**Visit note: full-size humanoid robot with a show stand**

The customer runs demonstration halls and rents robots to research labs. They want a walking, battery-driven humanoid with five-fingered hands that greets visitors on a stand, then comes off it to carry things. They order 50 a year, each for a named hall or lab, with colours and small details agreed per order.

What they need:

- An adult's height, 1.78 m. Not over 650 mm wide with the arms hanging, so that it passes people in the halls' aisles.
- Robot and stand together not over 115 kg, the limit of their lifting trolley.
- 12.5 kg in each hand, 25 kg in all: carried close to the body, held out at arm's length for a few seconds, and kept while crouching and standing up.
- Reach from shoulder to fingertips of at least 700 mm.
- A six-hour show day on one charge. On the stand it waves, turns, steps and grips with empty hands.
- A stand base not over 520 mm across, to suit their floor markings.
- An emergency stop that a person behind the robot can reach, stop category 1 to EN 60204-1. It must not drop its load at once.
- Indoor use, 10 to 35 °C, dusty halls, people close by. A hall technician should be able to change a failed drive.

Money: they resell at about 150,000 euro, so parts and labour should stay under 90,000 euro a robot. They will pay for no more than 60,000 euro of tooling in all.

Our side: we have milling, turning, sheet metal, welding, a paint booth, plastic printing and electronics assembly. Outside we can call on foundries, moulders, forges, extruders, heat treatment, gear cutters, and the usual motor, bearing, sensor and battery suppliers.

## Design

**What the load asks of the joints**

I plan for 85 kg of robot and 25 kg of load.

- Arm's length: the palm ends 141 + 187 + 270 + 130 = 728 mm from the shoulder. 12.5 kg there gives 122.6 N × 0.728 m = 89 N m. The arm's own weight adds about 20, an estimate.
- Elbow: 123 N × 0.40 m = 49 N m, plus about 8 for forearm and hand.
- Crouch: each leg carries 110 × 9.81 / 2 = 540 N. If the load acted a whole thigh, 400 mm, from the knee, that would be 216 N m. Real crouches stay below this.
- One-legged stance: 1,079 N × 0.118 m = 127 N m on the hip roll joint.

**Turning joints and pushing joints**

1. *Two kinds of drive.* Rotary drives at every joint would be simpler. But the knee would need my largest, which is 110 mm across at its foot and 111 mm long even without a brake, so it would stand out there. Hip pitch, knee, ankle, elbow and wrist therefore use roller-screw drives lying along the limb. The other joints turn far or have little limb to lie along, and use rotary drives. That makes 16 rotary and 14 linear drives.

2. *Few motor sizes.* The rotary drives share three motor and reducer sizes, and the linear drives three motor sizes. Nine rotary drives per robot use the medium motor, so we buy 450 of those a year. This choice follows the price aim.

3. *Rotary drive.* A frameless motor turns a strain wave reducer, 160 to 1 (100 to 1 in the small size), and a crossed roller bearing carries the link. The shafts are hollow, so cables pass through the joint. The hip and waist yaw drives are medium ones with a wider 50 x 80 x 13 bearing, because a whole leg or the torso tilts on them. I estimate up to 414 N m. The bearing takes about 20.9 kN × 64 mm / 2 = 670 N m.

4. *Linear drive.* The long nut turns inside the motor and the screw slides out as the rod. Plugs sit outside the tail cap, so a technician changes a drive without opening it.

**Torque, joint by joint**

| Joint | Needed, N m | Available, N m |
|---|---|---|
| Shoulder pitch and roll | about 109 at full reach | 52 rated, 120 peak |
| Elbow, straight | about 57 | 5,200 N × 11.8 mm = 61 peak |
| Elbow at 90° | about 57 | 2,480 N × 23.3 mm = 58 rated |
| Knee at 110° | under 216 | 8,000 N × 28 mm = 224 peak |
| Hip roll | 127 on one leg | 87 rated, 200 peak |

Full reach is thus for short lifts only. For longer carrying the load stays within 0.3 m of the shoulder axis: 37 N m, and about 10 for the arm itself, make 47 N m.

**Shoulders inside 650 mm**

5. The shoulder pitch drives lie across the chest, behind their own hubs. Each is 119 mm long and starts 146 mm from the centre, which leaves 54 mm between them for the neck post. Placed outboard, they would add their length to each side. As built, the shoulder covers span 2 × (228 + 54) = 564 mm.

**Hands that hold without current**

6. Tendons from the forearm would make slim fingers, but would need tensioning in the halls. I put six small gear motors in each hand, with worm heads on the knuckles. The rated load puts 1.13 N m on a finger's knuckle, so 1.13 / 0.009 m = 126 N on the worm wheel. The worm's lead angle is 4.8°, so the grip stays shut when current fails, if friction exceeds tan 4.8° = 0.084. Grease and shaking can lower it: the maker must confirm the hold. Steel levers carry the torque from the knuckle pins into the nylon fingers.

**Frames and skin without moulds**

7. *Frames.* Castings would need patterns and thicker sections. At 50 robots a year I mill the frames from 7075 aluminium. It has about a third of steel's density, which the 115 kg limit needs.

8. *Covers.* There are over twenty cover shapes. At a guessed 8,000 euro a mould, twenty would cost 160,000 euro, far over the tooling limit. They are sintered in PA12 with 2.5 mm walls and nearly all painted, so a customer's colour costs only paint.

**Energy, stopping and the stand**

9. The battery holds 51.8 V × 40 Ah = 2.07 kWh. Over six hours that allows 345 W on average. It slides out through the front of the torso. An undivided pack that shuts off would let the robot sink beside people, so the case holds two halves of 20 Ah, each with its own fuse and protection board. They join ahead of the contactor, so the stop relay cuts both. The drives may draw 52 A and the electronics about 2 A. Each half gives 60 A, so either can carry the set-down and crouch. The controller starts these when the voltage sags about twice as deep under load, because then one half is working alone.

10. A button behind the neck tells the computer to halt, set the load down and crouch. Three seconds later a relay cuts the drive power. Brakes then hold shoulder pitch, hip roll and waist roll: 1.3 N m × 160 = 208 N m each, before losses.

11. The stand is a steel disc of 460 mm with a post bolted to the pelvis. 25 kg at arm's length would pull with about 140 N m over the disc's front edge, and the raised arms add to that. On the stand the hands stay empty. Even so, 103 × 9.81 N × 0.23 m / 1.44 m = 161 N at the shoulders would tip a loose stand sideways, and a visitor can push that hard. The disc therefore has four countersunk holes for M10 screws into floor anchors. It is bolted down first, as two of them lie under the soles, and then the robot is lowered on.

    I size the stand for a visitor who leans on the shoulders with 500 N. At the foot of the post that is 500 N × 1.43 m = 716 N m. The post is a 40 x 40 x 4 tube and takes 161 MPa at its corners. With a 2 mm wall it would be 275 MPa, and the steel yields at 235. The mast in it, 30 x 30 x 3, takes 172 MPa. The disc is 10 mm thick: a sideways lean bends it beside the post with 4.5 kN × 0.12 m = 540 N m, about 115 MPa as a mean over the 280 mm that share it. The peak beside the post and its weld are still to be worked out, and may call for gussets. One anchor must hold 721 N m / 0.228 m = 3.2 kN at worst.

    The anchors are picked for each floor and aren't in the model. The halls have still to agree to them, and each floor must be found to hold them. Until then the robot doesn't stand there among visitors.

**Cables**

One power-and-data cable runs down each limb from drive to drive, and branches in the arms. It passes through the hollow joints and hangs in free bows at hip, ankle and wrist.

**Making**

- *Milled 7075:* pelvis (its back plate in 6061), limb frames, torso decks, brackets. Most large inside corners have radii of 8.5 mm or more, so a stout cutter reaches the floor.
- *Turned, then drilled or milled:* drive housings, hubs, shafts, caps. Features stay round wherever possible.
- *Laser-cut sheet:* torso sides, partition, back panel, finger levers and links. The battery lid is also folded twice.
- *Sintered PA12:* covers and finger segments. The chest is split at its crease and the thigh cover is bonded from two halves, to fit our printer.
- *Clear resin print, polished:* the visor, under a lacquer that passes the camera's infrared.
- *Steel, welded and painted:* the stand.
- *Bought:* motors, reducers, roller screws, bearings, force sensors, battery, computer, camera.

**Assembly and service**

1. Build and test every drive on the bench.
2. Fit the hip and waist roll drives between the pelvis plates, then the waist yaw drive.
3. Build the torso: base, electronics on the partition, deck, sides, battery, shoulder drives, neck. Close its covers and fit the head.
4. Build each leg from the hip down. Pin in the linear drives and plug them.
5. Fit the arms, threading cables before each joint closes. Limb covers follow their frames.
6. Bolt the stand's mast to the pelvis. In the hall, screw the disc with its post to the floor, lower the robot on, and bolt mast and post together.

For service, limb covers come off with M3 screws (M2 at the palm), and most linear drives with pins or ball studs.

**Check against the brief**

- Height 1.78 m: met, 1,780 mm from sole to crown.
- Width 650 mm: met, 564 mm.
- Mass 115 kg: planned at 103 kg with the stand. It may come out a few kilograms heavier. To be weighed.
- Reach 700 mm: met, about 820 mm.
- 25 kg close to the body: the arms meet it within 0.3 m of the shoulder, with the wrist straight and the elbow bent by 80° at most, where it gives 2,480 N × 25 mm = 62 N m. Missed well beyond that: at 125° the elbow's rated torque falls to 2,480 N × 12.9 mm = 32 N m. The controller holds longer carries to both limits, 0.3 m and 80°.
- 25 kg at arm's length: missed in one corner. With the waist turned and tilted to its ends, its roll drive would need about 275 N m and gives 229, so the controller keeps out; the customer has still to agree to that. Elsewhere the sums allow it for seconds. The straight elbow and the shoulder (120 N m for 109) have under a tenth in hand, on an estimated arm weight. To be weighed and tested.
- Crouching with 25 kg: the knee's peak torque suffices by calculation. Its rated torque at 110° is only 3,000 N × 28 mm = 84 N m, so a deep crouch is for seconds. Balance and walking are to be tested, as each step asks 127 N m of a hip roll drive rated at 87. The gait's mean torque must be worked out first; above 87 the hips need a larger reducer.
- Six hours: to be tested.
- Stand base 520 mm: met, 460 mm. The toes overhang its front edge.
- Safe stand with people close by: missed until the hall agrees to the floor bolts, its floor is found to hold them, and the disc and its weld are shown to bear the peak stress.
- People near the moving arms: not shown. Contact forces have to be calculated, and speeds limited to suit.
- Dust, 10 to 35 °C: not shown. The torso's air inlets need a filter, and the elbow and wrist rods wipers; neither is in the model yet. The heat at 35 °C is to be measured with the filter in.
- Stop category 1: provided for, to be tested. Whether three seconds suffice to set the load down is open; after them the unbraked elbows can let it sink, so the relay's delay must be matched to it. The single contactor can weld shut and needs a second in series.
- Drive change in the hall: to be tested.
- Cost: not costed, neither the 90,000 euro a robot nor the 60,000 of tooling; quotes come next. Shared drive sizes and mould-free covers serve it.

Linear drives have no brakes, so off its stand the robot sinks if power fails. With people close by, the hip pitch, knee and ankle drivers therefore short their motors when power is lost, to slow the sinking, and the battery has its two halves. A fault in what the halves share, such as the main fuse or the contactor, still lets the robot sink. How slowly it sinks, and whether it stays upright, is to be tested before any robot leaves us. If it drops or topples where it stands, the leg drives need brakes. In mid-step these can't keep it from toppling, so if it does, people must stay clear while it walks.

Trade-off I accept: where two crossed axes reach their ends together, at ankle, neck and wrist, the controller limits them.

design.py (build123d, millimetres) builds the pieces and their assembly, and ends with product, the parts list, where each made piece names the folder of its shop programs. Part 1 of 5:

FILE: design.py
import functools
import math
from collections import defaultdict
from dataclasses import dataclass, replace

from build123d import *


# ---------------------------------------------------------------- fits and standard parts
SLIP = 0.04  # play of a pilot, a pin or a bonded seat; it comes off the shaft
BEARING_PRESS, BEARING_BOND = 0.01, 0.02  # a bearing's ring sits on k5 or in N6, or is bonded where it has one shoulder only
DOWEL_PRESS = 0.03  # in aluminium
BEARING_SHIM, NIP = 0.3, 0.03  # each ring of a crossed roller is measured (width 0 to -0.12), and its shim picked to be nipped by this much
PIN_PLAY, LEAD_IN = 0.02, 0.4
SLEEVE = 0.3  # wall of the sleeving that lines a cable's hole
CENTRE_HOLE = (2.9, 2.5)  # 60 degrees: mouth, depth
BOARD = 1.6
PITCH = {2: 0.4, 2.5: 0.45, 3: 0.5, 4: 0.7, 5: 0.8, 6: 1.0, 8: 1.25, 10: 1.5}  # ISO 261 coarse
CLEARANCE = {2: 2.4, 2.5: 2.9, 3: 3.4, 4: 4.5, 5: 5.5, 6: 6.6, 8: 9}  # ISO 273 medium
HEAD = {2: 3.8, 2.5: 4.5, 3: 5.5, 4: 7, 5: 8.5, 6: 10, 8: 13}  # ISO 4762
KEY = {2: 1.5, 2.5: 2, 3: 2.5, 4: 3, 5: 4, 6: 5, 8: 6}
HEAD_ROOM = 0.7
THIN_NUT = {5: (8, 2.5), 8: (13, 4), 10: (16, 5)}  # ISO 4035: across flats, height
E_CLIP = {8: (6, 12, 0.7), 10: (8, 16, 1.0), 15: (12, 23, 1.3)}  # DIN 6799, by shaft: groove, outside, thickness
BALL_BEARING = {"688": (8, 16, 5), "6800": (10, 19, 5), "6801": (12, 21, 5), "6803": (17, 26, 5), "6805": (25, 37, 7)}
NEEDLE_BEARING = (15, 21, 16)  # HK1516
FLANGED_BUSH = {4: (5.5, 5, 9), 8: (10, 5.5, 15), 10: (12, 9, 18), 16: (18, 12, 24)}  # by bore: outside, length, flange
BUSH_FLANGE = 1

# ---------------------------------------------------------------- rotary actuators; z runs from the output face to the rear
WINDING_GAP = 1.5  # the least air between an end winding and the screw heads under it
SHAFT_FLAT = 0.5  # depth of the flats that drive the wave generator and the brake's hub
SEAL = 3  # the seals and the smallest crossed roller bearing are made to order by their suppliers
PILOT = 2
BRACKET_FLANGE, BRACKET_FLOOR, BRACKET_HEIGHT = 4, 5, 10.5
COVER_FLANGE, COVER_HEIGHT, COVER_WALL = 3, 16, 1.8
PORT_D, PORT_HEIGHT = 6, 11  # the slot in the rear cover through which the plug reaches its socket
FIN_GROOVE, FIN_PITCH, FIN_COUNT = 3, 5, 4
BRAKE_D, BRAKE_LENGTH, BRAKE_CIRCLE, BRAKE_HUB, BRAKE_ROOM = 56, 12, 49, 24, 18
BRAKE_SQUARE, BRAKE_HUB_Z, BRAKE_DISC, BRAKE_DISC_Z = 20, (-11, -1), 40, (-10, -8)
MAGNET, MAGNET_TRACK = 1.5, 2  # thickness of the rotor magnet's dish, and of the tracks that the encoder chips read
OUTPUT_TRACK, ROTOR_TRACK = 4, (15, 21)  # by how much their diameters exceed the board's centre hole; each chip lies by an edge of its track
LEAD_HOLE, MOTOR_LEAD_ANGLE, LEAD_STEP, BRAKE_LEAD_ANGLE = 2.6, 45, 9, 135
LEAD_SLEEVE = LEAD_HOLE + 2 * SLEEVE
TUBE_SEAT, TUBE_RELIEF, TUBE_LEAD = 12, 0.3, 1.5  # behind its bearing the cable tube is thinner, with a cone that leads on to the seat


@dataclass(frozen=True)
class Rotary:
    """One frame size of the rotary actuator. Bolt circles are (diameter, thread)."""

    name: str
    od: float
    plate: float  # the bracket that it is screwed to
    roller: tuple  # crossed roller bearing: bore, outside, width
    hub_d: float
    spigot: float
    dowel: float  # clocks the link on the hub
    count: int  # screws on the mount, and on the output unless hub_angles lists them
    mount: tuple
    output: tuple
    rear: tuple  # also the number of screws
    gear: int  # strain wave frame size
    ratio: int
    spline: tuple  # circular spline: outside, width, bolt circle, thread, screws
    cup: tuple  # flexspline: pitch diameter, depth, boss, boss thickness, bore, bolt circle, thread, screws
    recess: float  # how far the clamp disc reaches into the crossed roller bearing
    motor: tuple  # outside, stack, end winding, air gap diameter, rotor bore, bare rim
    tube: tuple  # outside, bore
    nose: float
    bearings: tuple
    board: tuple  # outside, centre hole
    port: tuple  # width of the slot, bore of its sleeve
    wire: float  # each of the three phase wires, over its insulation; 0 where one jacket holds them all
    torque: tuple  # N m at the output: rated, peak
    brake: bool = False
    clamp: float = 2  # rim of the clamp disc
    flange: float = 0  # of a housing that is wider round its bearing
    hub_angles: tuple = ()  # of the screws on the output, if not evenly spaced
    base: object = None  # the size whose motor, reducer and rear end it shares

    face = property(lambda u: u.plate + 1)
    foot_d = property(lambda u: u.flange or u.od)
    journal = property(lambda u: u.roller[0])
    pilot_d = property(lambda u: u.hub_d + 2 * SEAL + 3)
    seat_d = property(lambda u: u.roller[1])
    roller_z = property(lambda u: u.face + SEAL)
    shim_z = property(lambda u: u.roller_z - BEARING_SHIM)
    disc_z = property(lambda u: u.roller_z + u.roller[2])
    cup_z = property(lambda u: u.disc_z + u.clamp)
    nose_z = property(lambda u: u.cup_z + u.cup[3] + u.cup[6] + 1)
    spline_z = property(lambda u: u.cup_z + u.cup[1])
    stack_z = property(lambda u: math.ceil(u.spline_z + u.spline[1] + u.spline[3] + WINDING_GAP) + u.motor[2])
    rear_z = property(lambda u: u.stack_z + u.motor[1] + u.motor[2] + 1)
    sleeve_d = property(lambda u: u.motor[0] + 3)
    deck_z = property(lambda u: u.rear_z + (BRAKE_ROOM + BRACKET_FLANGE + 1) * u.brake)  # floor of the piece that carries the board
    cover_z = property(lambda u: u.deck_z + BRACKET_FLANGE)
    magnet_z = property(lambda u: u.deck_z + BRACKET_FLOOR + 0.2)
    board_z = property(lambda u: u.deck_z + BRACKET_HEIGHT)
    length = property(lambda u: u.cover_z + COVER_HEIGHT)
    rim_r = property(lambda u: u.board[0] / 2 - 3)  # the board's screws and lead holes
    lead_angles = property(lambda u: [MOTOR_LEAD_ANGLE + k * LEAD_STEP for k in ((-1, 0, 1, 2) if u.wire else (0,))])
    variant = property(lambda u: u.name + " braked" * u.brake)


SMALL = Rotary("S", od=64, plate=6, roller=(30, 46, 8), hub_d=34, spigot=12, dowel=3, count=4, mount=(55, 3), output=(23, 3), rear=(58.5, 3, 4), gear=14, ratio=100,
               spline=(50, 6, 44, 3, 6), cup=(35.6, 18.5, 23, 3, 11, 17, 4, 6), recess=2, motor=(50, 8, 4, 35, 26, 1.6), tube=(8, 6), nose=19,
               bearings=("688", "6801"), board=(48, 15), port=(16, 3.5), wire=0, torque=(7.8, 28))
# Forearm, hand and rated load tilt the forearm's twist drive with 50 N m, the elbow's peak with 130; its bearing (size 3510, 9.1 kN static) bears 212
FORE = replace(SMALL, name="F", roller=(35, 60, 10), hub_d=42, count=8, mount=(66, 3), output=(30, 4), flange=74, hub_angles=(65, 115, 245, 295), base=SMALL)
MEDIUM = Rotary("M", od=86, plate=7, roller=(50, 66, 8), hub_d=54, spigot=16, dowel=4, count=6, mount=(75, 4), output=(38, 5), rear=(79.5, 3, 4), gear=20, ratio=160,
                spline=(70, 7.5, 62, 3, 12), cup=(50.8, 21.3, 32, 4, 16, 24, 5, 8), recess=4, motor=(70, 10, 5, 51, 40, 2), tube=(12, 9), nose=25,
                bearings=("6801", "6803"), board=(66, 18), port=(24, 4.5), wire=2, torque=(52, 120))
MEDIUM_BRAKED = replace(MEDIUM, brake=True)
# A whole leg, or the torso, tilts on the output of a yaw drive with up to 414 N m; its bearing (size 5013, 20.9 kN static) bears 670
YAW = replace(MEDIUM, name="Y", plate=12, roller=(50, 80, 13), hub_d=60, dowel=5, count=12, mount=(90, 5), output=(48, 6), flange=100,
              hub_angles=(60, 90, 120, 240, 270, 300), base=MEDIUM)
# The cradle hands the same 414 N m on to a roll drive; its bearing (size 6013, 24.3 kN static) bears 900, over three times the 266 of the rated load at arm's length
LARGE = Rotary("L", od=106, plate=8, roller=(60, 90, 13), hub_d=70, spigot=16, dowel=5, count=8, mount=(100, 5), output=(52, 6), rear=(97, 4, 8), gear=25, ratio=160,
               spline=(85, 10, 75, 4, 12), cup=(63.5, 21.8, 40, 5, 20, 30, 6, 8), recess=4, motor=(85, 13, 5.5, 63, 51, 2.2), tube=(12, 9), nose=25,
               bearings=("6801", "6803"), board=(66, 18), port=(24, 4.5), wire=2, torque=(87, 200), brake=True, clamp=3, flange=110)
# The hips' drivers stop at 200 N m; the waist's gives the whole repeated peak of the size 25 reducer, for which the motor needs 2 N m and 22 A.
# The full load on both stretched arms, with the waist turned and tilted to its ends, would ask about 275: the controller keeps out of that corner
WAIST_TILT = replace(LARGE, torque=(87, 229))

# ---------------------------------------------------------------- linear actuators; z runs from the tail eye to the rod eye
SEAT_ROOM, SEAT_LIP = 2.5, 1.5
LOCK_RING, LOCK_PITCH = 4, 0.5
NUT_STOP, STOP_STEP = 2.5, 1.5  # the hardened shoulder in the roller nut that ends the stroke: its length, and how much it narrows the bore
ENCODER, ENCODER_GAP, ENCODER_MAGNET, HOLDER_FLANGE = (16, 3.5), 0.5, (6, 2.5), 0.8
O_RING, O_RING_GAP, TAIL_PILOT = 1.5, 1.2, 1.8  # the cord is squeezed by a fifth, and takes up the board's 0.16 of scatter
GAUGE_FOIL, GAUGE_LEAD_ANGLE, STUD_PLAY = 0.3, 135, 0.1
NOSE_LIP, WIPER, BUSH_PRESS = 1, 2, 0.04
SOCKET_WALL, SOCKET_PITCH, PLUG_BOOT = 0.8, 6, 1.5
BOARD_PIN, BOARD_PIN_ANGLE = 2, 45  # clocks the disc driver
NOSE_FLANGE, NOSE_BLEND, ROD_PLAY = 6, 6, 0.06
NOSE_GAP = 0.25  # under the nose cap's flange: its screws clamp the thrust bearing, however narrow the ring (0 to -0.12)


@dataclass(frozen=True)
class Linear:
    """One size of the inverted roller screw actuator. Sizes of one family share motor, bearings and tail."""

    name: str
    family: str
    od: float
    bolts: tuple  # circle, thread
    eye: tuple  # thread, head, width, ball, centre to the end of the barrel
    fork: float  # width over the ball, where a pin goes through it
    stud: tuple  # or a stud on the ball: neck, centre to collar face, thread, thread length
    tail: tuple  # from the tail eye to: boss, load cell web, its underside, housing
    motor: tuple  # outside, stack, end winding, air gap diameter, rotor bore, bare rim
    bearing: str
    thrust: tuple  # four-point bearing: bore, outside, width
    screw: tuple  # screw, nut bore, roller length, lead
    rod: float  # diameter of its plain length, which stands out of the nose
    flats: float  # on the rod; they keep it from turning with the nut
    bush: float
    wiper: bool
    wire: float  # each of the three phase wires, over its insulation
    leads: tuple  # their holes in the bearing seat: radius, first angle, step, and the plated hole in line with each in the driver
    grommet: tuple  # bores in the tail sleeve: diameter, how far outward, places across
    socket: tuple  # outside on the tail cap: radius of its centre, length, width, height, height of its plug
    end: float  # underside of the nose cap
    nose: tuple  # diameter, end
    shut: float  # eye to eye, drawn in
    stroke: float
    force: tuple  # N: rated, peak

    plug_d = property(lambda a: a.motor[0] + 1)
    board_z = property(lambda a: a.tail[3] + TAIL_PILOT + O_RING_GAP)
    board_pin_r = property(lambda a: a.plug_d / 2 - 3)
    seat_z = property(lambda a: a.board_z + BOARD)
    encoder_z = property(lambda a: a.seat_z + SEAT_ROOM)
    nut_z = property(lambda a: a.encoder_z + ENCODER[1] + ENCODER_GAP + ENCODER_MAGNET[1] + HOLDER_FLANGE)
    seat_end = property(lambda a: a.nut_z + BALL_BEARING[a.bearing][2])
    stack_z = property(lambda a: a.seat_end + 1 + a.motor[2])
    mouth_z = property(lambda a: a.end - NOSE_GAP)
    lock_z = property(lambda a: a.end - PILOT)
    thrust_z = property(lambda a: a.lock_z - a.thrust[2])
    nut_end = property(lambda a: a.lock_z + LOCK_RING)
    waist_d = property(lambda a: round(a.thrust[1] * 0.89))
    guide_end = property(lambda a: a.nose[1] - NOSE_LIP - WIPER * a.wiper)
    guide = property(lambda a: min(a.guide_end - a.nut_end - 1, 2 * a.rod))  # length of the rod's bush


THIGH_DRIVE = Linear("thigh", "64", od=64, bolts=(57.5, 4), eye=(10, 28, 10.5, 19, 40), fork=20, stud=(), tail=(16, 24, 29, 34),
                     motor=(50, 60, 4, 35, 26, 1.6), bearing="6805", thrust=(25, 47, 12), screw=(12, 21, 32, 3), rod=12, flats=10.5, bush=18, wiper=True,
                     wire=2.6, leads=(21, 12, 16, 2), grommet=(4.5, 1, (-2.5, 2.5)), socket=(22, 14, 5.6, 10, 12),
                     end=188, nose=(28, 206), shut=262, stroke=86, force=(3000, 8000))
CALF_DRIVE = Linear("calf", "52", od=52, bolts=(46.5, 2.5), eye=(8, 24, 9, 18, 24), fork=0, stud=(10, 16, 10, 15), tail=(13, 17, 21, 25),
                    motor=(40, 36, 3.6, 25.5, 18, 1.5), bearing="6803", thrust=(17, 35, 10), screw=(8, 14, 15, 2), rod=10, flats=9, bush=16, wiper=True,
                    wire=1.5, leads=(16.5, 19, 14, 1.2), grommet=(4, 1.5, (0,)), socket=(17.5, 9, 9, 7, 9),
                    end=154, nose=(28, 192), shut=255, stroke=92, force=(1250, 3900))
ELBOW_DRIVE = replace(CALF_DRIVE, name="elbow", eye=(8, 22, 8, 15, 22), fork=22, stud=(), screw=(8, 14, 15, 1), rod=8, flats=7, bush=12, wiper=False,
                      end=104, nose=(18, 115.5), shut=142, stroke=49, force=(2480, 5200))
WRIST_DRIVE = Linear("wrist", "36", od=36, bolts=(31, 2), eye=(5, 16, 6, 11.1, 19), fork=0, stud=(6, 12.5, 6, 7.5), tail=(11, 13, 16, 18),
                     motor=(25, 20, 3, 15, 11, 1.2), bearing="6800", thrust=(10, 19, 5), screw=(5, 8, 12, 0.5), rod=5, flats=4.4, bush=9, wiper=False,
                     wire=1, leads=(10.75, 14, 15.5, 0), grommet=(2.5, 0, (0,)), socket=(8.8, 5, 8, 4, 3.5),
                     end=89, nose=(16, 100), shut=122, stroke=44, force=(690, 1120))

# ---------------------------------------------------------------- places and screw patterns
X, Y, Z = Vector(1, 0, 0), Vector(0, 1, 0), Vector(0, 0, 1)
SCREW_LENGTHS = (5, 6, 8, 10, 12, 14, 16, 18, 20, 25, 30, 35, 40, 45, 50, 55)


def facing(at, way, x=None):
    """A place whose z points along way."""
    return Plane(origin=at, z_dir=way, x_dir=x).location


def polar(radius, degrees):
    return radius * math.cos(math.radians(degrees)), radius * math.sin(math.radians(degrees))


@dataclass(frozen=True)
class Screws:
    """Socket screws of one size, class 12.9, set with thread locker. A seat lies under a head with z outward; grip is what the shank passes before its thread."""

    size: float
    length: float
    grip: float
    seats: tuple

    def at(self, *places):
        return replace(self, seats=tuple(place * seat for place in places for seat in self.seats))

    def __add__(self, other):
        return replace(self, seats=self.seats + other.seats)


def screws_at(size, grip, way, points, engage=1.5):
    """The shortest stock screws that engage so many diameters."""
    return Screws(size, next(n for n in SCREW_LENGTHS if n >= grip + engage * size), grip, tuple(facing(p, way) for p in points))


def from_both_sides(size, grip, half, points, engage=1.5):
    """Screws along x into the faces at x = +-half, at points (y, z)."""
    return screws_at(size, grip, X, [(half + grip, *p) for p in points], engage) + screws_at(size, grip, -X, [(-half - grip, *p) for p in points], engage)


def bolt_circle(d, size, count, z, way, grip, start=0.5, engage=1.5):
    return screws_at(size, grip, way, [(*polar(d / 2, (k + start) * 360 / count), z) for k in range(count)], engage)


def cover_screws(half, points, engage=1.5):
    return from_both_sides(3, POST_FLOOR, half, points, engage)


# ---------------------------------------------------------------- skeleton; +x is the robot's left, -y its front
STAND_DISC, STAND_PLATE, STAND_Y = 460, 10, 76
FLOOR_CIRCLE, FLOOR_HOLE = 400, (11, 23)  # for M10 countersunk screws into the floor's anchors: hole, mouth
LEG_X, ANKLE_HEIGHT, SHIN, THIGH = 118, 100, 360, 400
SHIN_LEAN, THIGH_LEAN = 10, 6  # the knees stand a little forward
HIP_TO_YAW, YAW_TO_ROLL, ROLL_REACH = 55, 50, 64
WAIST_Z = 210  # above the hips
SHOULDER_X, SHOULDER_Y, SHOULDER_Z = 228, 20, 370  # from the waist
PITCH_HUB_X, ROLL_HUB_Y, TWIST_DROP = 146, 44, 141
ELBOW_Y, UPPER_ARM, ELBOW_DROP, FOREARM = -8, 187, 26, 244
NECK_Z, NECK, NECK_HUB_X = 479, 69, 39

HUB_GRIP, CRADLE_GRIP, ARM_GRIP = 8, 7, 4.5  # metal under the heads of the screws on a hub
CRADLE_DUCT, CRADLE_DUCT_OFFSET = 7, 5.5  # cable duct beside the cradled actuator
CRADLE_RIM, CRADLE_TOP = 1.5, 37  # by which the hip cradle stands out round the yaw actuator, and its radius round the hub
CRADLE_WING = (18, 36)  # where the side wings of the hip cradle begin, and where they narrow toward its hub
SHOULDER_WING = (24, 29, 39, 24)  # the side wings of the shoulder cradle: where they begin, where they turn in at 45 degrees, half width, height

ANKLE = Pos(0, 0, STAND_PLATE + ANKLE_HEIGHT)
KNEE = ANKLE * Rot(SHIN_LEAN, 0, 0) * Pos(0, 0, SHIN)
THIGH_TOP = KNEE * Rot(-SHIN_LEAN - THIGH_LEAN, 0, 0) * Pos(0, 0, THIGH)
PELVIS = THIGH_TOP * Rot(THIGH_LEAN, 0, 0)
TORSO = PELVIS * Pos(0, 0, WAIST_Z)
SKULL = TORSO * Pos(0, 0, NECK_Z + NECK)

# ---------------------------------------------------------------- covers. Rows are (z, half width, front, back, bevel across, bevel deep)
WALL, SEAM, PANEL_LINE = 2.5, 0.6, (1.2, 0.8)
POST_D, POST_FLOOR = 10, 3

HEAD_ROWS = [(-76, 61, -104, 14), (-50, 74, -114, 47), (-10, 85, -123, 75), (40, 95, -128, 92), (80, 96, -126, 96), (120, 85, -111, 84), (146, 66, -88, 62),
             (162, 41, -59, 33), (170, 8, -23, -5)]
HEAD_FULLNESS = 2.25
HEAD_HEM = [(-140, -69), (-48, -69), (30, -40), (110, -20), (110, 180), (-140, 180)]
VISOR = [(-140, -30), (-94, -27), (-74, -18), (-62, 8), (-36, 22), (-36, 54), (-64, 42), (-99, 28), (-104, 62), (-97, 92), (-140, 150)]
CROWN = [(-140, 150), (-97, 92), (-78, 116), (-46, 134), (0, 138), (48, 126), (110, 96), (110, 180), (-140, 180)]
HELMET_SPLIT, CHEEK_SEAM = 12, VISOR[4]  # the cheek's seam runs from the visor's tip down to the hem

COLLAR_ROWS = [(416, 82, -61, 78, 34, 34), (440, 67, -50, 66, 30, 30), (466, 52, -42, 54, 24, 23), (492, 45, -40, 50, 21, 19)]
CHEST_ROWS = [(8, 129, -81, 113, 24, 30), (22, 138, -90, 120, 27, 36), (130, 141, -97, 124, 30, 42), (235, 145, -105, 126, 32, 50), (310, 155, -105, 126, 48, 60),
              (380, 160, -96, 122, 60, 62), (416, 157, -81, 113, 60, 54), (431, 130, -58, 100, 48, 40), (447, 78, -20, 78, 24, 24)]
CHEST_SPLIT, CHEST_CREASE, ARM_HOLE, BACK_LINE = 12, 235, 46, (98, 414)
STOP_BUTTON = Pos(0, 90, 439)
CHARGE_SOCKET, POWER_BUTTON = facing((0, 112, 46), Y, X), facing((0, 120, 100), Y, X)
PANEL_HOLE, PANEL, PANEL_WELL = 16.2, 3, 27

SHOULDER_R, SHOULDER_DEPTH, SHOULDER_HEM, SHOULDER_EDGE, SHOULDER_RING = 54, 58, -98, 12, 39
SHOULDER_BAND_ROWS = [(-140.5, 50, -57, 50, 20, 20), (-90, 50.5, -57, 51, 16, 16)]
SHOULDER_VENT, SHOULDER_VENTS, SHOULDER_VENT_Z = (26, 5), 5, -28  # slots in the outer side, across the seam
SHOULDER_SLOT = [(0, -29), (-70, -42), (-70, 70), (70, 70), (70, 63), (26, -14)]

UPPER_ARM_ROWS = [(-209, 44, -40, 47, 17, 19), (-130, 45, -43, 49, 18, 20), (-60, 48, -48, 51, 19, 20), (-1, 50, -55, 50, 20, 20)]
ELBOW_ROWS = [(-98, 43, -32, 48, 18, 18), (-55, 42, -31, 49, 18, 18), (0, 44, -32, 55, 17, 19)]
ELBOW_WINDOW, ELBOW_WINDOW_UP, ELBOW_WINDOW_DOWN, ELBOW_CHEEK, ELBOW_WEDGE = 33, 60, 84, 20, 26
FOREARM_ROWS = [(40, 33.5, -30, 30, 12, 14), (60, 42, -37, 37, 15, 17), (100, 48, -42, 42, 18, 19), (140, 48, -43, 43, 18, 19), (170.5, 43, -40, 40, 18, 18)]
FOREARM_HEM = [(SEAM / 2, 180), (SEAM / 2, 154), (30, 154, 18), (34, 45), (60, 45), (60, 180)]
HAND_BACK_ROWS = [(14, 46, -134, -34, 7, 8), (28, 46, -134, -35, 7, 8), (39, 43, -132, -50, 8, 9), (45, 34, -125, -70, 8, 9)]  # along x: half width, bottom, top
PALM_SHELL_ROWS = [(-10, 24, -122, -76, 9, 9), (-2, 29, -128, -70, 8, 8), (10, 30, -129, -69, 7, 7)]
PALM_SHELL_Y = 11

THIGH_ROWS = [(-380, 49, -70, 50, 12, 16), (-300, 53, -83, 66, 12, 18), (-200, 56, -87, 84, 12, 20), (-115, 56, -84, 88, 12, 20), (-30, 54, -63, 84, 11, 17),
              (56, 50, -45, 62, 9, 14)]
THIGH_HEM = [(-110, -30), (-48, -30), (-30, 22, 40), (2, 52, 14), (30, 36, 30), (56, -30, 80), (62, -120, 200), (46, -255, 200), (26, -312), (14, -345), (12, -372, 6),
             (-44, -370, 12), (-68, -334), (-80, -326), (-110, -322)]
THIGH_JOINT = -200  # two prints, bonded flush, as the cover is longer than the printer
HIP_WINDOW, HIP_WINDOW_HEM = 44.5, -30
THIGH_SLOT = (-10, 10, -184, -176, 2)  # in the front of the right thigh only
SHIN_ROWS = [(-366, 31, -24, 24, 7, 8), (-325, 30, -28, 25, 8, 9), (-270, 24, -27, 25, 8, 10), (-200, 24, -30, 26, 8, 11), (-110, 30, -35, 28, 9, 12),
             (-45, 37, -41, 30, 11, 13), (0, 41, -48, 30, 12, 14), (50, 45, -55, 28, 13, 14), (92, 45, -56, 24, 13, 14)]
SHIN_SEAM, ANKLE_NOTCH = -45, (17, -330)
SHIN_HEM = [(-70, SHIN_SEAM), (-70, -364), (14, -364), (17, -330), (14, -240), (11, -120), (8, SHIN_SEAM)]
KNEE_CAP_HEM = [(-70, SHIN_SEAM + SEAM), (6, SHIN_SEAM + SEAM), (-20, -26, 20), (-29, 0, 30), (-34, 45), (-44, 87), (-70, 87)]
KNEE_CAP_FACE = [(50, -60), (50, 52), (31, 88)]
SHOE_ROWS = [(-186, 45, -72, -130, 8, 7), (-173, 54, -62, -130, 11, 9), (-134, 57, -57, -130, 13, 11), (-92, 56, -37, -130, 22, 26), (-46, 54, -17, -130, 24, 40),
             (0, 52, -19, -130, 16, 36), (45, 49, -26, -130, 16, 30), (72, 38, -46, -130, 14, 22)]  # along y: half width, top, bottom
SHOE_OPENING, TOE_CAP_Y = (33, -40, 60, 16), -138

# ---------------------------------------------------------------- pelvis and stand; the origin lies between the hip axes
ROLL_Z = HIP_TO_YAW + YAW_TO_ROLL
HIP_ROLL = {side: facing((side * LEG_X, ROLL_REACH, ROLL_Z), Y, Z) for side in (1, -1)}
WAIST_ROLL = facing((0, ROLL_REACH, WAIST_Z - YAW_TO_ROLL), Y, -Z)
PELVIS_UNITS = (*HIP_ROLL.values(), WAIST_ROLL)
PELVIS_R, PELVIS_BACK_R, PELVIS_BACK_PLATE = 57, 55, 5
PELVIS_RIB, PELVIS_RIB_ENDS = (6, 8), [(45, 56), (66, 170)]
PELVIS_WINDOW = (-25, 25, 80, 109, 8.5)  # between the ribs; the gyroscope's lead leaves by it
BRIDGE_HALF, BRIDGE_Z = 42, (62, 92)
BRIDGE_Y = (ROLL_REACH + LARGE.face, ROLL_REACH + LARGE.cover_z + COVER_FLANGE)
BRIDGE_HOLES = [(x, z) for x in (-33, 33) for z in (69, 85)]
BRIDGE_FRONT_SCREWS = screws_at(6, LARGE.plate, -Y, [(x, BRIDGE_Y[0] - LARGE.plate, z) for x, z in BRIDGE_HOLES])
BRIDGE_BACK_SCREWS = screws_at(6, PELVIS_BACK_PLATE, Y, [(x, BRIDGE_Y[1] + PELVIS_BACK_PLATE, z) for x, z in BRIDGE_HOLES])
BRIDGE_FLOOR, GYRO_Y, GYRO_LEAD_Z = 78, 126, 102
POST_Y, POST, POST_WALL, POST_TOP, MAST, MAST_WALL, MAST_LENGTH, POST_PIN_Z = 96, 40, 4, 800, 30, 3, 320, 640
SADDLE, SADDLE_HEIGHT, POST_PIN_HOLE = (110, 44), 20, 8.3
SADDLE_Z = BRIDGE_Z[0] - SADDLE_HEIGHT
MAST_FOOT = PELVIS * Pos(0, POST_Y, SADDLE_Z - MAST_LENGTH)
SADDLE_SCREWS = screws_at(6, SADDLE_HEIGHT, -Z, [(x, POST_Y + y, SADDLE_Z) for x in (-25, 25) for y in (-5, 14)])

# ---------------------------------------------------------------- leg; each link has its origin on its upper pivot
FORK_IN, FORK_OUT, LUG_HALF, LUG_R, PIVOT_R, AXLE, SHIM = 33, 43, 18, 14, 22, 15, 0.5
PIVOT_SEAT, THRUST_WASHER, FORK_LEAD = NEEDLE_BEARING[1] - 0.03, (16, 30, 1.5), (1, 5)  # the seat is R7
BOSS_HALF = FORK_IN - SHIM - 0.05
WASHER_FLOOR = BOSS_HALF + SHIM - THRUST_WASHER[2]
HIP_LEVER, KNEE_LEVER = (42, -17), (-26, 37)
HIP_TAIL, KNEE_TAIL = (46, -300), (-46, -95)
HIP_PLATE, HIP_EYE, HIP_BROW = 11, (17, 6, 36), (-17, -2, 11)
THIGH_SIDE = [(0, -THIGH, PIVOT_R), (52, -345, -30), (16, -296, 20), (-4, -80, 40), (0, 0, PIVOT_R), (4, -70, 40), (4, -280, 40)]
THIGH_WINDOW, THIGH_UPPER_WEB, THIGH_LOWER_WEB = (-250, -150), (-7, 0), (3, 10)
THIGH_POCKET, THIGH_POCKET_DEPTH = (-18, 24, -275, -60), 5
CORNER = 8.5  # inside corners of the large milled pieces
THIGH_COVER_SCREWS = cover_screws(FORK_OUT, [(-27, -130), (-27, -265)])
CALF_TAIL, CALF_X, HEEL, HEEL_X = (44, -55), 44, (48, 12), 36
CALF_LUG_HALF, HEEL_HALF = CALF_X - CALF_DRIVE.stud[1], HEEL_X - CALF_DRIVE.stud[1]
SHIN_SIDE = [(0, -SHIN, 15), (76, -140, -60), (*CALF_TAIL, 12), (36, -26, -13), (0, 0, PIVOT_R), (*KNEE_LEVER, LUG_R), (-92, -44, -62)]
SHIN_WAIST, CALF_ROOM = 15, (12, 80, -220, -66, 12)
SHIN_FRONT = [(24, -380), (24, -324), (SHIN_WAIST, -275, 100), (SHIN_WAIST, -150, 100), (CALF_LUG_HALF, -76), (CALF_LUG_HALF, -26, CORNER), (BOSS_HALF, -19),
              (BOSS_HALF, 18), (LUG_HALF, 22, CORNER), (LUG_HALF, 55)]
SHIN_COVER_SCREWS = cover_screws(CALF_LUG_HALF, [(-8, -62)]) + cover_screws(SHIN_WAIST, [(0, -240)])
KNEE_CAP_SCREWS = cover_screws(CALF_LUG_HALF, [(-19, -37)])
SOLE, FOOT_PLATE, FOOT_RIB = 6, 9, 9
FOOT_Z = SOLE - ANKLE_HEIGHT
SOLE_OUTLINE = [(57, -188, 22), (59, -120, 200), (50, 74, 28)]
FOOT_HALF = 42
FOOT_OUTLINE = [(FOOT_HALF, -176, 16), (FOOT_HALF, 62, 22)]
SHOE_SCREWS = cover_screws(FOOT_HALF, [(-125, FOOT_Z + 5.5), (15, FOOT_Z + 5.5)])


@dataclass(frozen=True)
class Cross:
    """A pin-and-block universal joint: the thick pin lies along x, and the thin one passes through it along y."""

    name: str
    block: tuple
    thick: tuple  # diameter, length
    thin: tuple
    slot: float  # depth of the upper fork above the centre
    base: tuple  # top and bottom of the lower yoke's flange
    sensor: tuple  # six-axis sensor under it: diameter, height
    yoke_screws: Screws
    sensor_screws: Screws

    fork = property(lambda c: c.block[0] / 2 + BUSH_FLANGE + 0.05)
    lugs = property(lambda c: c.block[1] / 2 + BUSH_FLANGE + 0.05)
    seat = property(lambda c: c.base[1] - c.sensor[1])
    thin_hole = property(lambda c: round(c.thin[0] + BEARING_BOND, 2))


ANKLE_CROSS = Cross("Ankle", (24, 32, 24), (16, 48), (10, 55), 33, (-28, -44), (60, 30), screws_at(5, 10.5, Z, [(x, y, -33.5) for x in (-21, 21) for y in (-9, 9)]),
                    screws_at(5, 8, Z, [(x, y, -66) for x in (-9, 9) for y in (-21, 21)]))
WRIST_CROSS = Cross("Wrist", (16, 16, 13), (8, 29), (4, 28), 18, (-18, -24), (48, 16), bolt_circle(36, 3, 4, -18, Z, 6, start=0), bolt_circle(36, 3, 4, -35, Z, 5))
ANKLE_LUG_R, WRIST_LUG_R = 11, 6
HEEL_WEB = -12  # the heel arm is one with the rear lug up to here; its root, 40 x 32, takes both calf actuators
HEEL_ARM = [(ANKLE_CROSS.lugs, ANKLE_CROSS.base[1]), (46, ANKLE_CROSS.base[1], 10), (58, -16, 30), (58, 22, 10), (38, 22, 10), (38, HEEL_WEB, 5),
            (ANKLE_CROSS.thin[1] / 2, HEEL_WEB, 5), (ANKLE_CROSS.thin[1] / 2, HEEL_WEB + 5.5), (ANKLE_CROSS.lugs, HEEL_WEB + 5.5)]

# ---------------------------------------------------------------- torso; the origin lies on the waist's output face
BOX_HALF, BOX_FRONT, BOX_EDGE, BOX_BACK, BOX_SHEET, BOX_BEND = 102, -69, 90, 99, 3, 4
LID_EDGE = -50  # the battery slides out through the front
BASE_Z, DECK_Z, BASE_BOSS = (12, 24), (304, 314), 74
BACK_SHEET, PARTITION_Y, PARTITION, PARTITION_HALF, GROOVE = 2, 28, 4, 94, 2
BOX_ROWS = (sum(BASE_Z) / 2, sum(DECK_Z) / 2)
BOX_SCREWS = from_both_sides(4, BOX_SHEET, BOX_HALF, [(y, z) for y in (-42, 82) for z in BOX_ROWS])
LID_SCREWS = screws_at(4, BOX_SHEET, -Y, [(x, BOX_FRONT - BOX_SHEET, z) for x in (-55, 55) for z in BOX_ROWS])
BACK_SCREWS = screws_at(4, BACK_SHEET, Y, [(x, BOX_BACK + BACK_SHEET, z) for x in (-55, 55) for z in BOX_ROWS])
CHEST_SCREWS = {(front, upper): cover_screws(BOX_HALF + BOX_SHEET, [(-20 if front else 44, z) for z in ((254, 290) if upper else (60, 200))], engage=1)
                for front in (True, False) for upper in (True, False)}
BACK_COVER_SCREWS = {upper: screws_at(3, POST_FLOOR, Y, [(x, BOX_BACK + BACK_SHEET + POST_FLOOR, z) for x in (-90, 90) for z in ((300,) if upper else (70, 185))], engage=1)
                     for upper in (True, False)}
BATTERY, BATTERY_Y = (196, 92, 276), -20
BATTERY_SCREWS = screws_at(5, 12, -Z, [(x, BATTERY_Y + y, BASE_Z[0]) for x in (-80, 80) for y in (-30, 30)])
DECK_PORTS, DECK_PORT_D = [(-40, 76), (40, 76)], 22
SHOULDER_PITCH = facing((PITCH_HUB_X, SHOULDER_Y, SHOULDER_Z), -X, Y)
SHOULDER_FOOT, SHOULDER_FOOT_X, SHOULDER_FOOT_HALF = 12, 62, 60
SHOULDER_FOOT_SCREWS = screws_at(6, 6, Z, [(x, SHOULDER_Y + y, DECK_Z[1] + 6) for x in (70, 92) for y in (-51, 51)])
SHOULDER_DOWEL, SHOULDER_DOWELS = 5, [Pos(81, SHOULDER_Y + y, DECK_Z[1]) for y in (-51, 51)]
SHOULDER_GUSSET = (22, 48, 12)  # length, half width, top below the axis
OTHER_SHOULDER = Pos(0, 2 * SHOULDER_Y, 0) * Rot(0, 0, 180)
NECK_YAW = facing((0, 0, NECK_Z), -Z, X)
NECK_POST_Y, NECK_POST_HALF, NECK_FOOT = (34, 42, 80), 18, 10
NECK_FOOT_SCREWS = screws_at(5, NECK_FOOT, Z, [(x, y, DECK_Z[1] + NECK_FOOT) for x in (-10, 10) for y in (58, 73)])
COLLAR_SCREWS = cover_screws(SMALL.od / 2, [(0, NECK_Z - 4)])
POWER_BOARD, POWER_BOARD_HOLES, STANDOFF = (110, 80), (100, 70), 8
FAN, FAN_DEPTH, FAN_HOLES, FAN_Z, VENT_PITCH = 60, 15, 50, 180, 9
FAN_SCREWS = screws_at(4, BACK_SHEET, Y, [(d * FAN_HOLES / 2, BOX_BACK + BACK_SHEET, FAN_Z + d * FAN_HOLES / 2) for d in (1, -1)])
EAR, EAR_THICKNESS = 9, 4  # mounting ears of the bought modules


def on_partition(x, z):
    return facing((x, PARTITION_Y + PARTITION, z), Y, -X)


POWER_BOARD_AT = on_partition(-32, 140)
POWER_SOCKETS = {"left arm": (-36, 30), "neck": (-12, 30), "right arm": (12, 30), "left leg": (-36, -30), "waist": (-12, -30), "right leg": (12, -30), "battery": (-10, 0),
                 "stop": (36, 30), "computer": (46, 20), "bus switch": (30, 14), "fan": (46, 4), "converter": (46, -12), "coil": (36, -30), "brake resistor": (10, -3),
                 "precharge": (-47, -18)}
CAMERA_Y, BAFFLE, BAFFLE_GAP = -101, (20, 24), 0.5  # a tube round the camera's projector: inside, outside
# Bought modules: size, place and link
MODULES = {
    "Computer": ((100, 100, 44), on_partition(-32, 244), "torso"),
    "Bus switch": ((44, 80, 20), on_partition(61, 250), "torso"),
    "Converter": ((44, 60, 24), on_partition(61, 160), "torso"),
    "Stop relay": ((44, 40, 30), on_partition(61, 102), "torso"),
    "Contactor": ((40, 44, 44), on_partition(-58, 58), "torso"),
    "Main fuse": ((44, 24, 22), on_partition(56, 58), "torso"),
    "Brake resistor": ((50, 16, 16), on_partition(0, 35), "torso"),
    "Gyroscope": ((36, 36, 14), facing((0, GYRO_Y, BRIDGE_FLOOR), Z, Y), "pelvis"),
    "Depth camera": ((76, 24, 25), facing((0, CAMERA_Y, 42), -Z, X), "head"),
    "Microphone array": ((64, 12, 6), facing((0, -68, 48), Z, X), "head"),
    "Speaker pair": ((70, 30, 18), facing((0, 38, 48), Z, X), "head"),
}

# ---------------------------------------------------------------- head; the origin lies on the nodding axis
NECK_PITCH = facing((NECK_HUB_X, 0, 0), -X, -Z)
HEAD_CHEEK, HEAD_CHEEK_R, HEAD_DECK_Z, HEAD_DECK = 8, 20, (42, 48), (50, -110, 58)
HEAD_DECK_SCREWS = screws_at(4, 6, Z, [(NECK_HUB_X + HEAD_CHEEK / 2, y, HEAD_DECK_Z[1]) for y in (-13, 13)])
HELMET_SCREWS = {front: cover_screws(HEAD_DECK[0], [(-2 if front else 26, sum(HEAD_DECK_Z) / 2)]) for front in (True, False)}

# ---------------------------------------------------------------- arm
SHOULDER_ROLL = facing((0, -ROLL_HUB_Y, 0), Y, -X)
ROLL_HUB_CLOCK = 30  # leaves a gap between two screws for the cable
ARM_TWIST = Pos(0, 0, -TWIST_DROP)
YOKE_PLATE, YOKE_HEAD, YOKE_STEP_Z, YOKE_R, YOKE_FOOT_HALF = 9, 11, -80, 42, 27
YOKE_GRIP = YOKE_HEAD - 5.2
STEADY, STEADY_R, STEADY_GAP = 12, 49, 16
STEADY_Z = MEDIUM.rear_z - TWIST_DROP - STEADY
STEADY_SCREWS = screws_at(5, YOKE_GRIP, -Y, [(x, -ROLL_HUB_Y - YOKE_GRIP, STEADY_Z + STEADY / 2) for x in (-35, 35)])
SHOULDER_SCREWS = {True: screws_at(3, 2, -Y, [(x, -ROLL_HUB_Y - YOKE_PLATE - 2, YOKE_STEP_Z - 6) for x in (-18, 18)]),
                   False: screws_at(3, POST_FLOOR, Y, [(x, MEDIUM.od / 2 + POST_FLOOR, 5.4 - TWIST_DROP) for x in (-8, 8)])}
ARM_IN, ARM_PLATE, ARM_BLOCK, ELBOW_R, ELBOW_PIN = 27, 7, 32, 12, 10
ELBOW_TAIL, ELBOW_LEVER = (19, -22), (14, 23)
ARM_PLATE_SIDE = [(ELBOW_Y, -UPPER_ARM, ELBOW_R), (46, -156, -40), (17, -100, 10), (21, -24, 9), (24, -7, 6), (-22, -7, 6), (-18, -60, 10), (-79, -154, -60)]
ARM_COVER_SCREWS = {front: cover_screws(ARM_IN + ARM_PLATE, [(-6, -48), (-6, -120)] if front else [(21, -80)]) for front in (True, False)}
ARM_PLATE_SCREWS = from_both_sides(5, ARM_PLATE, ARM_IN, [(-20, -8), (-20, -25), (20, -7)])
ARM_DOWEL, ARM_DOWEL_SPOTS = 4, [(-20, -16.5), (25, -14)]  # they bring the pin holes of both plates into line
ARM_DOWELS = [facing((side * ARM_IN, *spot), X * side) for side in (1, -1) for spot in ARM_DOWEL_SPOTS]
KNUCKLE_HALF, KNUCKLE_FLOOR = ARM_IN - BUSH_FLANGE - 0.05, 7
KNUCKLE_SIDE = [(-11, -ELBOW_DROP, 0), (27, -ELBOW_DROP, 0), (*ELBOW_LEVER, 9), (0, 0, ELBOW_R)]
ELBOW_COVER_SCREWS = cover_screws(KNUCKLE_HALF, [(20, -20)])
FOREARM_TWIST = facing((0, 0, FOREARM), -Z, X)
FOREARM_IN_ELBOW = Pos(0, -ELBOW_Y, -ELBOW_DROP - FOREARM)
CUP_D, CUP_DEPTH = 68, 18
CUP_TOP, CUP_PORT_Z = FOREARM - FORE.cover_z - COVER_FLANGE, FOREARM - FORE.cover_z - PORT_HEIGHT
WRIST_TAIL, WRIST_LEVER, WRIST_STUD_R, WRIST_POST_HALF = (-4, 28, 142), 21, 6, 17
WRIST_PAD_HALF, WRIST_PAD_Z = WRIST_TAIL[1] - WRIST_DRIVE.stud[1], WRIST_TAIL[2] - WRIST_STUD_R
# A wrist rod leans up to 47 degrees toward its stud, so it ends in a fork on a swivel; the rod end at the tail tilts by 12.5 at most, of the 25 that one with a stud gives
SWIVEL, SWIVEL_LENGTH, SWIVEL_HUB, SWIVEL_BORE, SWIVEL_END_PLAY = 12, 15, 9, 7, 0.1
ROD_FORK_R, ROD_FORK_SHANK, ROD_FORK_NECK, ROD_FORK_SLOT = 8, 7.5, (9.5, 4.5), (8.8, 12)
STUD_SCREW, STUD_COLLAR = 5, 10
STUD_LENGTH = WRIST_DRIVE.stud[1] + (SWIVEL_HUB + SWIVEL_END_PLAY) / 2
SPINE_HALF = 26
SPINE_FRONT = [(14.5, -10), (14.5, 28, 20), (SPINE_HALF, 56), (SPINE_HALF, 120), (13, 138, 9), (13, CUP_TOP - CUP_DEPTH, 4.5), (40, CUP_TOP - CUP_DEPTH), (40, CUP_TOP)]
SPINE_SIDE = [(7.5, -7.5, 7.5), (7.5, 24), (2.6, 38, 20), (6, WRIST_PAD_Z, 4.5), (WRIST_PAD_HALF, WRIST_PAD_Z), (WRIST_PAD_HALF, CUP_TOP - CUP_DEPTH, 4.5),
              (40, CUP_TOP - CUP_DEPTH), (40, CUP_TOP)]
FOREARM_COVER_SCREWS = screws_at(3, POST_FLOOR, X, [(SPINE_HALF + POST_FLOOR, 0, z) for z in (72, 112)])

# ---------------------------------------------------------------- left hand; the origin is the wrist's centre, +x the back of the hand
PALM_X, PALM_HALF, PALM_END, PALM_FLANGE = (10, 26), 41, -130, 8
FINGER_X, FINGER_Z, FINGER_PITCH = 20, -140, 21
FINGER_POSE, THUMB_POSE = 50, 0
FINGERS = {name: Pos(FINGER_X, (k - 1.5) * FINGER_PITCH, FINGER_Z) for k, name in enumerate(("index", "middle", "ring", "little"))}
THUMB_SWING, THUMB = facing((-1, -28, -59), Y, -X), facing((-16, -60, -108), Z, -Y)
THUMB_CLOCK = -27  # the swing pin's lever points along the thumb's base
THUMB_PIN = THUMB_SWING * Rot(0, THUMB_CLOCK, 0) * Rot(0, 0, 180)
PHALANX, FINGER_R, FINGER_HALF, TONGUE_HALF, FINGER_PLAY = 40, 8.5, 9, 4.5, 0.25
MIDDLE_PHALANX, THUMB_PHALANX, TIP_LENGTH, TIP_BEND, TIP_PEG = 24, 14, 22, 25, (6, 6, 8)
LINK_ARM, LINK_SHEET, LINK_PIN, KNUCKLE_HEX, KNUCKLE_HUB, FINGER_PIN = 4.6, 1.5, 2, 6, 9, 3
LINK_WIDTH, LINK_BOW, PHALANX_BRIDGE = 2.8, (5.5, -1.8), -16  # the link is bowed round the knuckle pin
PRINT_BOND = 0.2  # glue gap round a pin in a printed hole
LINK_LENGTH = math.hypot(2 * LINK_ARM, PHALANX)
FINGER_TORQUE = (0.8, 1.8)  # N m: rated, peak
# The rated load puts 1.13 N m on a knuckle: 126 N on the wheel's teeth, 200 at the peak. The worm's lead angle of 4.8 degrees holds it without current
WORM_MODULE, WHEEL_TEETH, WHEEL_WIDTH, WORM_D = 0.5, 36, 4, 6
WHEEL_D, WORM_OFFSET = WORM_MODULE * (WHEEL_TEETH + 2), (WORM_MODULE * WHEEL_TEETH + WORM_D) / 2

WORM_HEAD_R, WORM_END, MOTOR_CAN, MOTOR_CAN_Z, MOTOR_FOOT, MOTOR_FOOT_END = 10.5, -7.5, 10, (9, 54), 4, 28
MOTOR_SLOT, MOTOR_SCREW_GRIP = 11.6, 2.8
FINGER_MOTOR_SCREW = screws_at(3, MOTOR_SCREW_GRIP, -X, [(-MOTOR_FOOT - MOTOR_SCREW_GRIP, 0, 18)])
LEVER_R, LEVER_TIP_R, THUMB_LEVER = 6, 3.5, 22  # steel levers take the torque off the knuckle pins
TIP_LEAD_Y, TIP_LEAD_WAY, LOOP_ROOM = -5.2, 2, (7.4, 1.2)  # the fingertip's lead, and the room round each pin for its loop: radius, depth
HAND_BACK_SCREWS = screws_at(3, POST_FLOOR, X, [(PALM_X[1] + POST_FLOOR, y, -72) for y in (-21, 21)])
LEAD_HOLES, LEAD_HOLE_Z = [k * FINGER_PITCH for k in (-0.5, 0.5, 1.5)], -78
HAND_BOARD, HAND_BOARD_HOLES = (46, 44), 38
HAND_SOCKETS = {"bus in": (0, 18), "wrist sensor": (0, -19), "index": (-15, 18), "middle": (-18, 8), "thumb": (-15, -18), "ring": (15, -18), "thumb swing": (18, -8),
                "little": (15, 18)}
HAND_SOCKET_HEIGHT, HAND_LOOM_HEIGHT = 4.5, 12  # over the board's back: where a lead enters its socket, and where the leads cross the board
HAND_BOARD_AT = facing((PALM_X[0] - 3, PALM_SHELL_Y, -99), -X, Y)
PALM_SHELL_SCREWS = screws_at(2, BOARD + POST_FLOOR, Z, [(x * HAND_BOARD_HOLES / 2, 0, BOARD + POST_FLOOR) for x in (1, -1)]).at(HAND_BOARD_AT)


# ================================================================ sketches and features that many pieces use
UP, DOWN = (Align.CENTER, Align.CENTER, Align.MIN), (Align.CENTER, Align.CENTER, Align.MAX)
CUT, KEEP = Mode.SUBTRACT, Mode.INTERSECT
FLIP = Rot(180, 0, 0)


def side_plane(x=0):
    """Sketch plane (y, z); it extrudes toward +x."""
    return Plane.YZ.offset(x)


def front_plane(y=0):
    """Sketch plane (x, z); it extrudes toward -y."""
    return Plane.XZ.offset(-y)


def level(z=0):
    return Plane.XY.offset(z)


def closed(spans):
    """A face inside a chain of points and three-point arcs, with straight lines between them."""
    edges = [Edge.make_three_point_arc(*span) for span in spans if len(span) == 3]
    edges += [Edge.make_line(a[-1], b[0]) for a, b in zip(spans, spans[1:] + spans[:1]) if (a[-1] - b[0]).length > 1e-5]
    face = Face(Wire(edges))
    return face if face.normal_at().Z > 0 else -face


def corner_spans(corners, bevel=False):
    points, spans = [Vector(*c[:2]) for c in corners], []
    for k, (corner, p) in enumerate(zip(corners, points)):
        size = corner[2] if len(corner) > 2 else 0
        back, on = (points[k - 1] - p).normalized(), (points[(k + 1) % len(points)] - p).normalized()
        half = math.radians(back.get_angle(on)) / 2
        if not size:
            spans.append([p])
        elif bevel:
            spans += [[p + back * size], [p + on * size]]
        else:
            reach = size / math.tan(half)
            spans.append([p + back * reach, p + (back + on).normalized() * (size / math.sin(half) - size), p + on * reach])
    return spans


def outline(plane, corners):
    """A sketch through corners (u, v) or (u, v, fillet radius)."""
    return plane * closed(corner_spans(corners))


def both_sides(half):
    """The corners of a symmetric outline from those of its right half."""
    return [*half, *((-c[0], *c[1:]) for c in reversed(half) if c[0])]


def window(u0, u1, v0, v1, radius=0):
    return [(u0, v0, radius), (u1, v0, radius), (u1, v1, radius), (u0, v1, radius)]


def lobes(plane, circles):
    """A sketch wrapped anticlockwise round circles (u, v, radius); a negative radius is a hollow."""
    def normal(a, b):
        return math.atan2(b[1] - a[1], b[0] - a[0]) - math.acos((a[2] - b[2]) / math.dist(a[:2], b[:2]))

    spans = []
    for k, (u, v, r) in enumerate(circles):
        start, end = normal(circles[k - 1], circles[k]), normal(circles[k], circles[(k + 1) % len(circles)])
        turn = (end - start) % math.tau if r > 0 else -((start - end) % math.tau)
        spans.append([Vector(u + r * math.cos(start + turn * f), v + r * math.sin(start + turn * f)) for f in ((0, 0.5, 1) if r else (0,))])
    return plane * closed(spans)


def half_section(corners):
    """The sketch of a turned piece through corners (diameter, z) or (diameter, z, chamfer)."""
    return Plane.XZ * closed(corner_spans([(c[0] / 2, *c[1:]) for c in corners], bevel=True))


def bore(d, depth, *mouths):
    """Flat-bottomed holes from each mouth inward."""
    with Locations(*mouths):
        Cylinder(d / 2, depth, align=DOWN, mode=CUT)


def cross_hole(d, y, z, length=400):
    """A hole along x through the whole piece."""
    bore(d, length, facing((length / 2, y, z), X))


def flatted_hole(d, flats, length):
    """A bore along z with two flats, which face x."""
    with BuildSketch() as profile:
        Circle(d / 2)
        Rectangle(flats, 2 * d, mode=KEEP)
    extrude(profile.sketch, length, mode=CUT)


def shaft_flats(across, z0, z1):
    with Locations((0, 0, z0)), GridLocations(across + 4, 0, 2, 1):
        Box(4, across, z1 - z0, align=UP, mode=CUT)


def lead_in(d, *mouths):
    with Locations(*mouths):
        Cone(d / 2, d / 2 + LEAD_IN, LEAD_IN, align=DOWN, mode=CUT)


def pin_hole(d, y, z, half):
    """A reamed hole along x, chamfered where it leaves the faces at x = +-half."""
    cross_hole(d, y, z)
    lead_in(d, facing((half, y, z), X), facing((-half, y, z), -X))


def clearance_holes(screws, counterbore=0):
    bore(CLEARANCE[screws.size], screws.grip, *screws.seats)
    if counterbore:
        bore(HEAD[screws.size] + HEAD_ROOM, counterbore, *(seat * Pos(0, 0, counterbore) for seat in screws.seats))


def tapped_holes(screws, depth=None):
    """Threads for these screws, drilled four pitches past their tips."""
    depth = depth or screws.length - screws.grip + 4 * PITCH[screws.size]
    bore(screws.size, depth, *(seat * Pos(0, 0, -screws.grip) for seat in screws.seats))


def actuator_seat(u, place=Location()):
    """Pilot bore and counterbored bolt circle for the housing of a rotary actuator."""
    bore(u.pilot_d, u.plate, place * Pos(0, 0, u.face))
    clearance_holes(mount_screws(u).at(place), u.mount[1] + 0.2)


def dowel_holes(d, tight, *mouths):
    """Reamed holes for half of each dowel; it is pressed into the tight ones."""
    bore(dowel_hole(d, tight), dowel_length(d) / 2 + 1, *mouths)


def dowel_hole(d, tight):
    return round(d - DOWEL_PRESS if tight else d + PIN_PLAY, 2)


def dowel_length(d):
    return 2 * d + 2


def hub_dowel(u):
    return Pos(-u.output[0] / 2, 0, 0)


def hub_seat(u, place, grip, depth):
    """Pilot bore, dowel hole and counterbored bolt circle for the output hub of a rotary actuator."""
    bore(u.spigot, depth, place * facing((0, 0, 0), Z))
    lead_in(u.spigot, place * facing((0, 0, 0), Z))
    dowel_holes(u.dowel, False, place * hub_dowel(u))
    clearance_holes(output_screws(u, grip).at(place), depth - grip)


# ================================================================ bolt circles of the actuators
def mount_screws(u):
    grip = u.plate - u.mount[1] - 0.2
    return bolt_circle(*u.mount, u.count, u.face - grip, -Z, grip, start=u.count / 4 + 0.5)


def output_screws(u, grip):
    if u.hub_angles:
        return screws_at(u.output[1], grip, -Z, [(*polar(u.output[0] / 2, angle), -grip) for angle in u.hub_angles])
    return bolt_circle(*u.output, u.count, -grip, -Z, grip)


def flexspline_screws(u):
    return bolt_circle(*u.cup[5:], u.cup_z + u.cup[3], Z, u.cup[3] + u.clamp + u.recess, start=0, engage=1.25)


def spline_screws(u):
    return bolt_circle(*u.spline[2:], u.spline_z + u.spline[1], Z, u.spline[1])


def rear_screws(u, carried=0):
    """Through the rear cover and the stator bracket, and through a link of that thickness if one is carried there."""
    seat = u.cover_z + COVER_FLANGE + carried
    return bolt_circle(*u.rear, seat, Z, seat - u.rear_z)


def board_screws(u):
    return replace(bolt_circle(2 * u.rim_r, 2, 2, u.board_z + BOARD, Z, BOARD), length=5)


def brake_screws(u):
    return replace(bolt_circle(BRAKE_CIRCLE, 2.5, 2, u.deck_z - BRAKE_LENGTH, -Z, BRAKE_LENGTH, start=0).at(Pos(0, 0, 3)), grip=BRAKE_LENGTH - 3, length=14)


def tail_screws(a):
    return bolt_circle(*a.bolts, 4, a.tail[1], -Z, a.tail[3] - a.tail[1])


def nose_screws(a):
    return bolt_circle(*a.bolts, 4, a.end + NOSE_FLANGE, Z, NOSE_FLANGE + NOSE_GAP)


def spoke_holes(a):
    """Diameter and circle radius of the four holes that leave the load cell's spokes."""
    boss, room = 2 * a.eye[0], a.plug_d - 3
    return (room - boss) // 2 - 2, (room + boss) / 4


# ================================================================ standard parts
def make_ring(inside, outside, length):
    with BuildPart() as ring:
        Cylinder(outside / 2, length, align=UP)
        Hole(inside / 2)
    return ring.part


def make_screw(size, length):
    with BuildPart() as screw:
        Cylinder(HEAD[size] / 2, size, align=UP)
        Cylinder(size / 2, length, align=DOWN)
        with BuildSketch(level(size)):
            RegularPolygon(KEY[size] / 2, 6, major_radius=False)
        extrude(amount=-0.55 * size, mode=CUT)
    return screw.part


def make_thin_nut(size):
    with BuildPart() as nut:
        with BuildSketch():
            RegularPolygon(THIN_NUT[size][0] / 2, 6, major_radius=False, rotation=30)
            Circle(size / 2, mode=CUT)
        extrude(amount=THIN_NUT[size][1])
    return nut.part


def make_stand_nut():
    """ISO 7040 M8."""
    with BuildPart() as nut:
        with BuildSketch():
            RegularPolygon(THIN_NUT[8][0] / 2, 6, major_radius=False)
        extrude(amount=6.8)
        Cylinder(6, 9.2, align=UP)
        Hole(4)
    return nut.part


def make_dowel(d, length):
    with BuildPart() as dowel:
        Cylinder(d / 2, length, align=UP)
        chamfer(dowel.edges().filter_by(GeomType.CIRCLE), min(0.1 * d, 0.5))
    return dowel.part


def make_e_clip(shaft):
    groove, outside, thickness = E_CLIP[shaft]
    with BuildPart() as clip:
        with BuildSketch():
            Circle(outside / 2)
            Circle(groove / 2, mode=CUT)
            Rectangle(outside, 0.85 * groove, align=(Align.MIN, Align.CENTER), mode=CUT)
        extrude(amount=thickness)
    return clip.part


def race(inside, outside):
    return inside + 0.32 * (outside - inside)


def make_inner_ring(inside, outside, width):
    return make_ring(inside, race(inside, outside), width)


def make_outer_ring(inside, outside, width):
    """With its balls and shields, which lie a little below the faces."""
    gap, rim = race(inside, outside) + 0.06, outside - 0.3 * (outside - inside)
    with BuildPart() as ring:
        revolve(half_section([(gap, 0.3), (rim, 0.3), (rim, 0), (outside, 0), (outside, width), (rim, width), (rim, width - 0.3), (gap, width - 0.3)]), Axis.Z)
    return ring.part


def make_vee_ring(inside, outside, width, outer):
    """One ring of a crossed roller or four-point bearing; the rolling elements are drawn as a vee on the inner one."""
    mid, vee = (inside + outside) / 2 - 1 + 0.06 * outer, width / 5
    back = outside if outer else inside
    with BuildPart() as ring:
        revolve(half_section([(back, 0), (mid + 2 * outer, 0), (mid, width / 2 - vee), (mid + 2 * vee, width / 2), (mid, width / 2 + vee),
                              (mid + 2 * outer, width), (back, width)]), Axis.Z)
    return ring.part


def make_needle_bearing():
    """The needles are drawn as a ring between the lips of the cup."""
    inside, outside, width = NEEDLE_BEARING
    with BuildPart() as bearing:
        revolve(half_section([(inside, 1), (inside + 0.8, 1), (inside + 0.8, 0), (outside, 0, 0.6), (outside, width, 0.6), (inside + 0.8, width),
                              (inside + 0.8, width - 1), (inside, width - 1)]), Axis.Z)
    return bearing.part


def make_flanged_bush(d):
    """The flange lies on z = 0, the sleeve below it."""
    outside, length, flange = FLANGED_BUSH[d]
    with BuildPart() as bush:
        Cylinder(flange / 2, BUSH_FLANGE, align=UP)
        Cylinder(outside / 2, length - BUSH_FLANGE, align=DOWN)
        Hole((d + SLIP) / 2)
    return bush.part


def make_stator(motor):
    od, stack, winding, gap, _, rim = motor
    coil_out, coil_in = od - 2 * rim - 0.6, gap + 1.6
    with BuildPart() as stator:
        revolve(half_section([(gap, 0), (coil_in, 0), (coil_in, -winding), (coil_out, -winding), (coil_out, 0), (od, 0), (od, stack), (coil_out, stack),
                              (coil_out, stack + winding), (coil_in, stack + winding), (coil_in, stack), (gap, stack)]), Axis.Z)
        with Locations((0, 0, -winding), (0, 0, stack + winding)), PolarLocations((coil_in + coil_out) / 4, 12):
            Box((coil_out - coil_in) / 2 + 1, 1, 1.5 * winding, mode=CUT)  # between the coils
    return stator.part


def make_rotor(motor):
    return make_ring(motor[4], motor[3] - 1, motor[1] + 4)
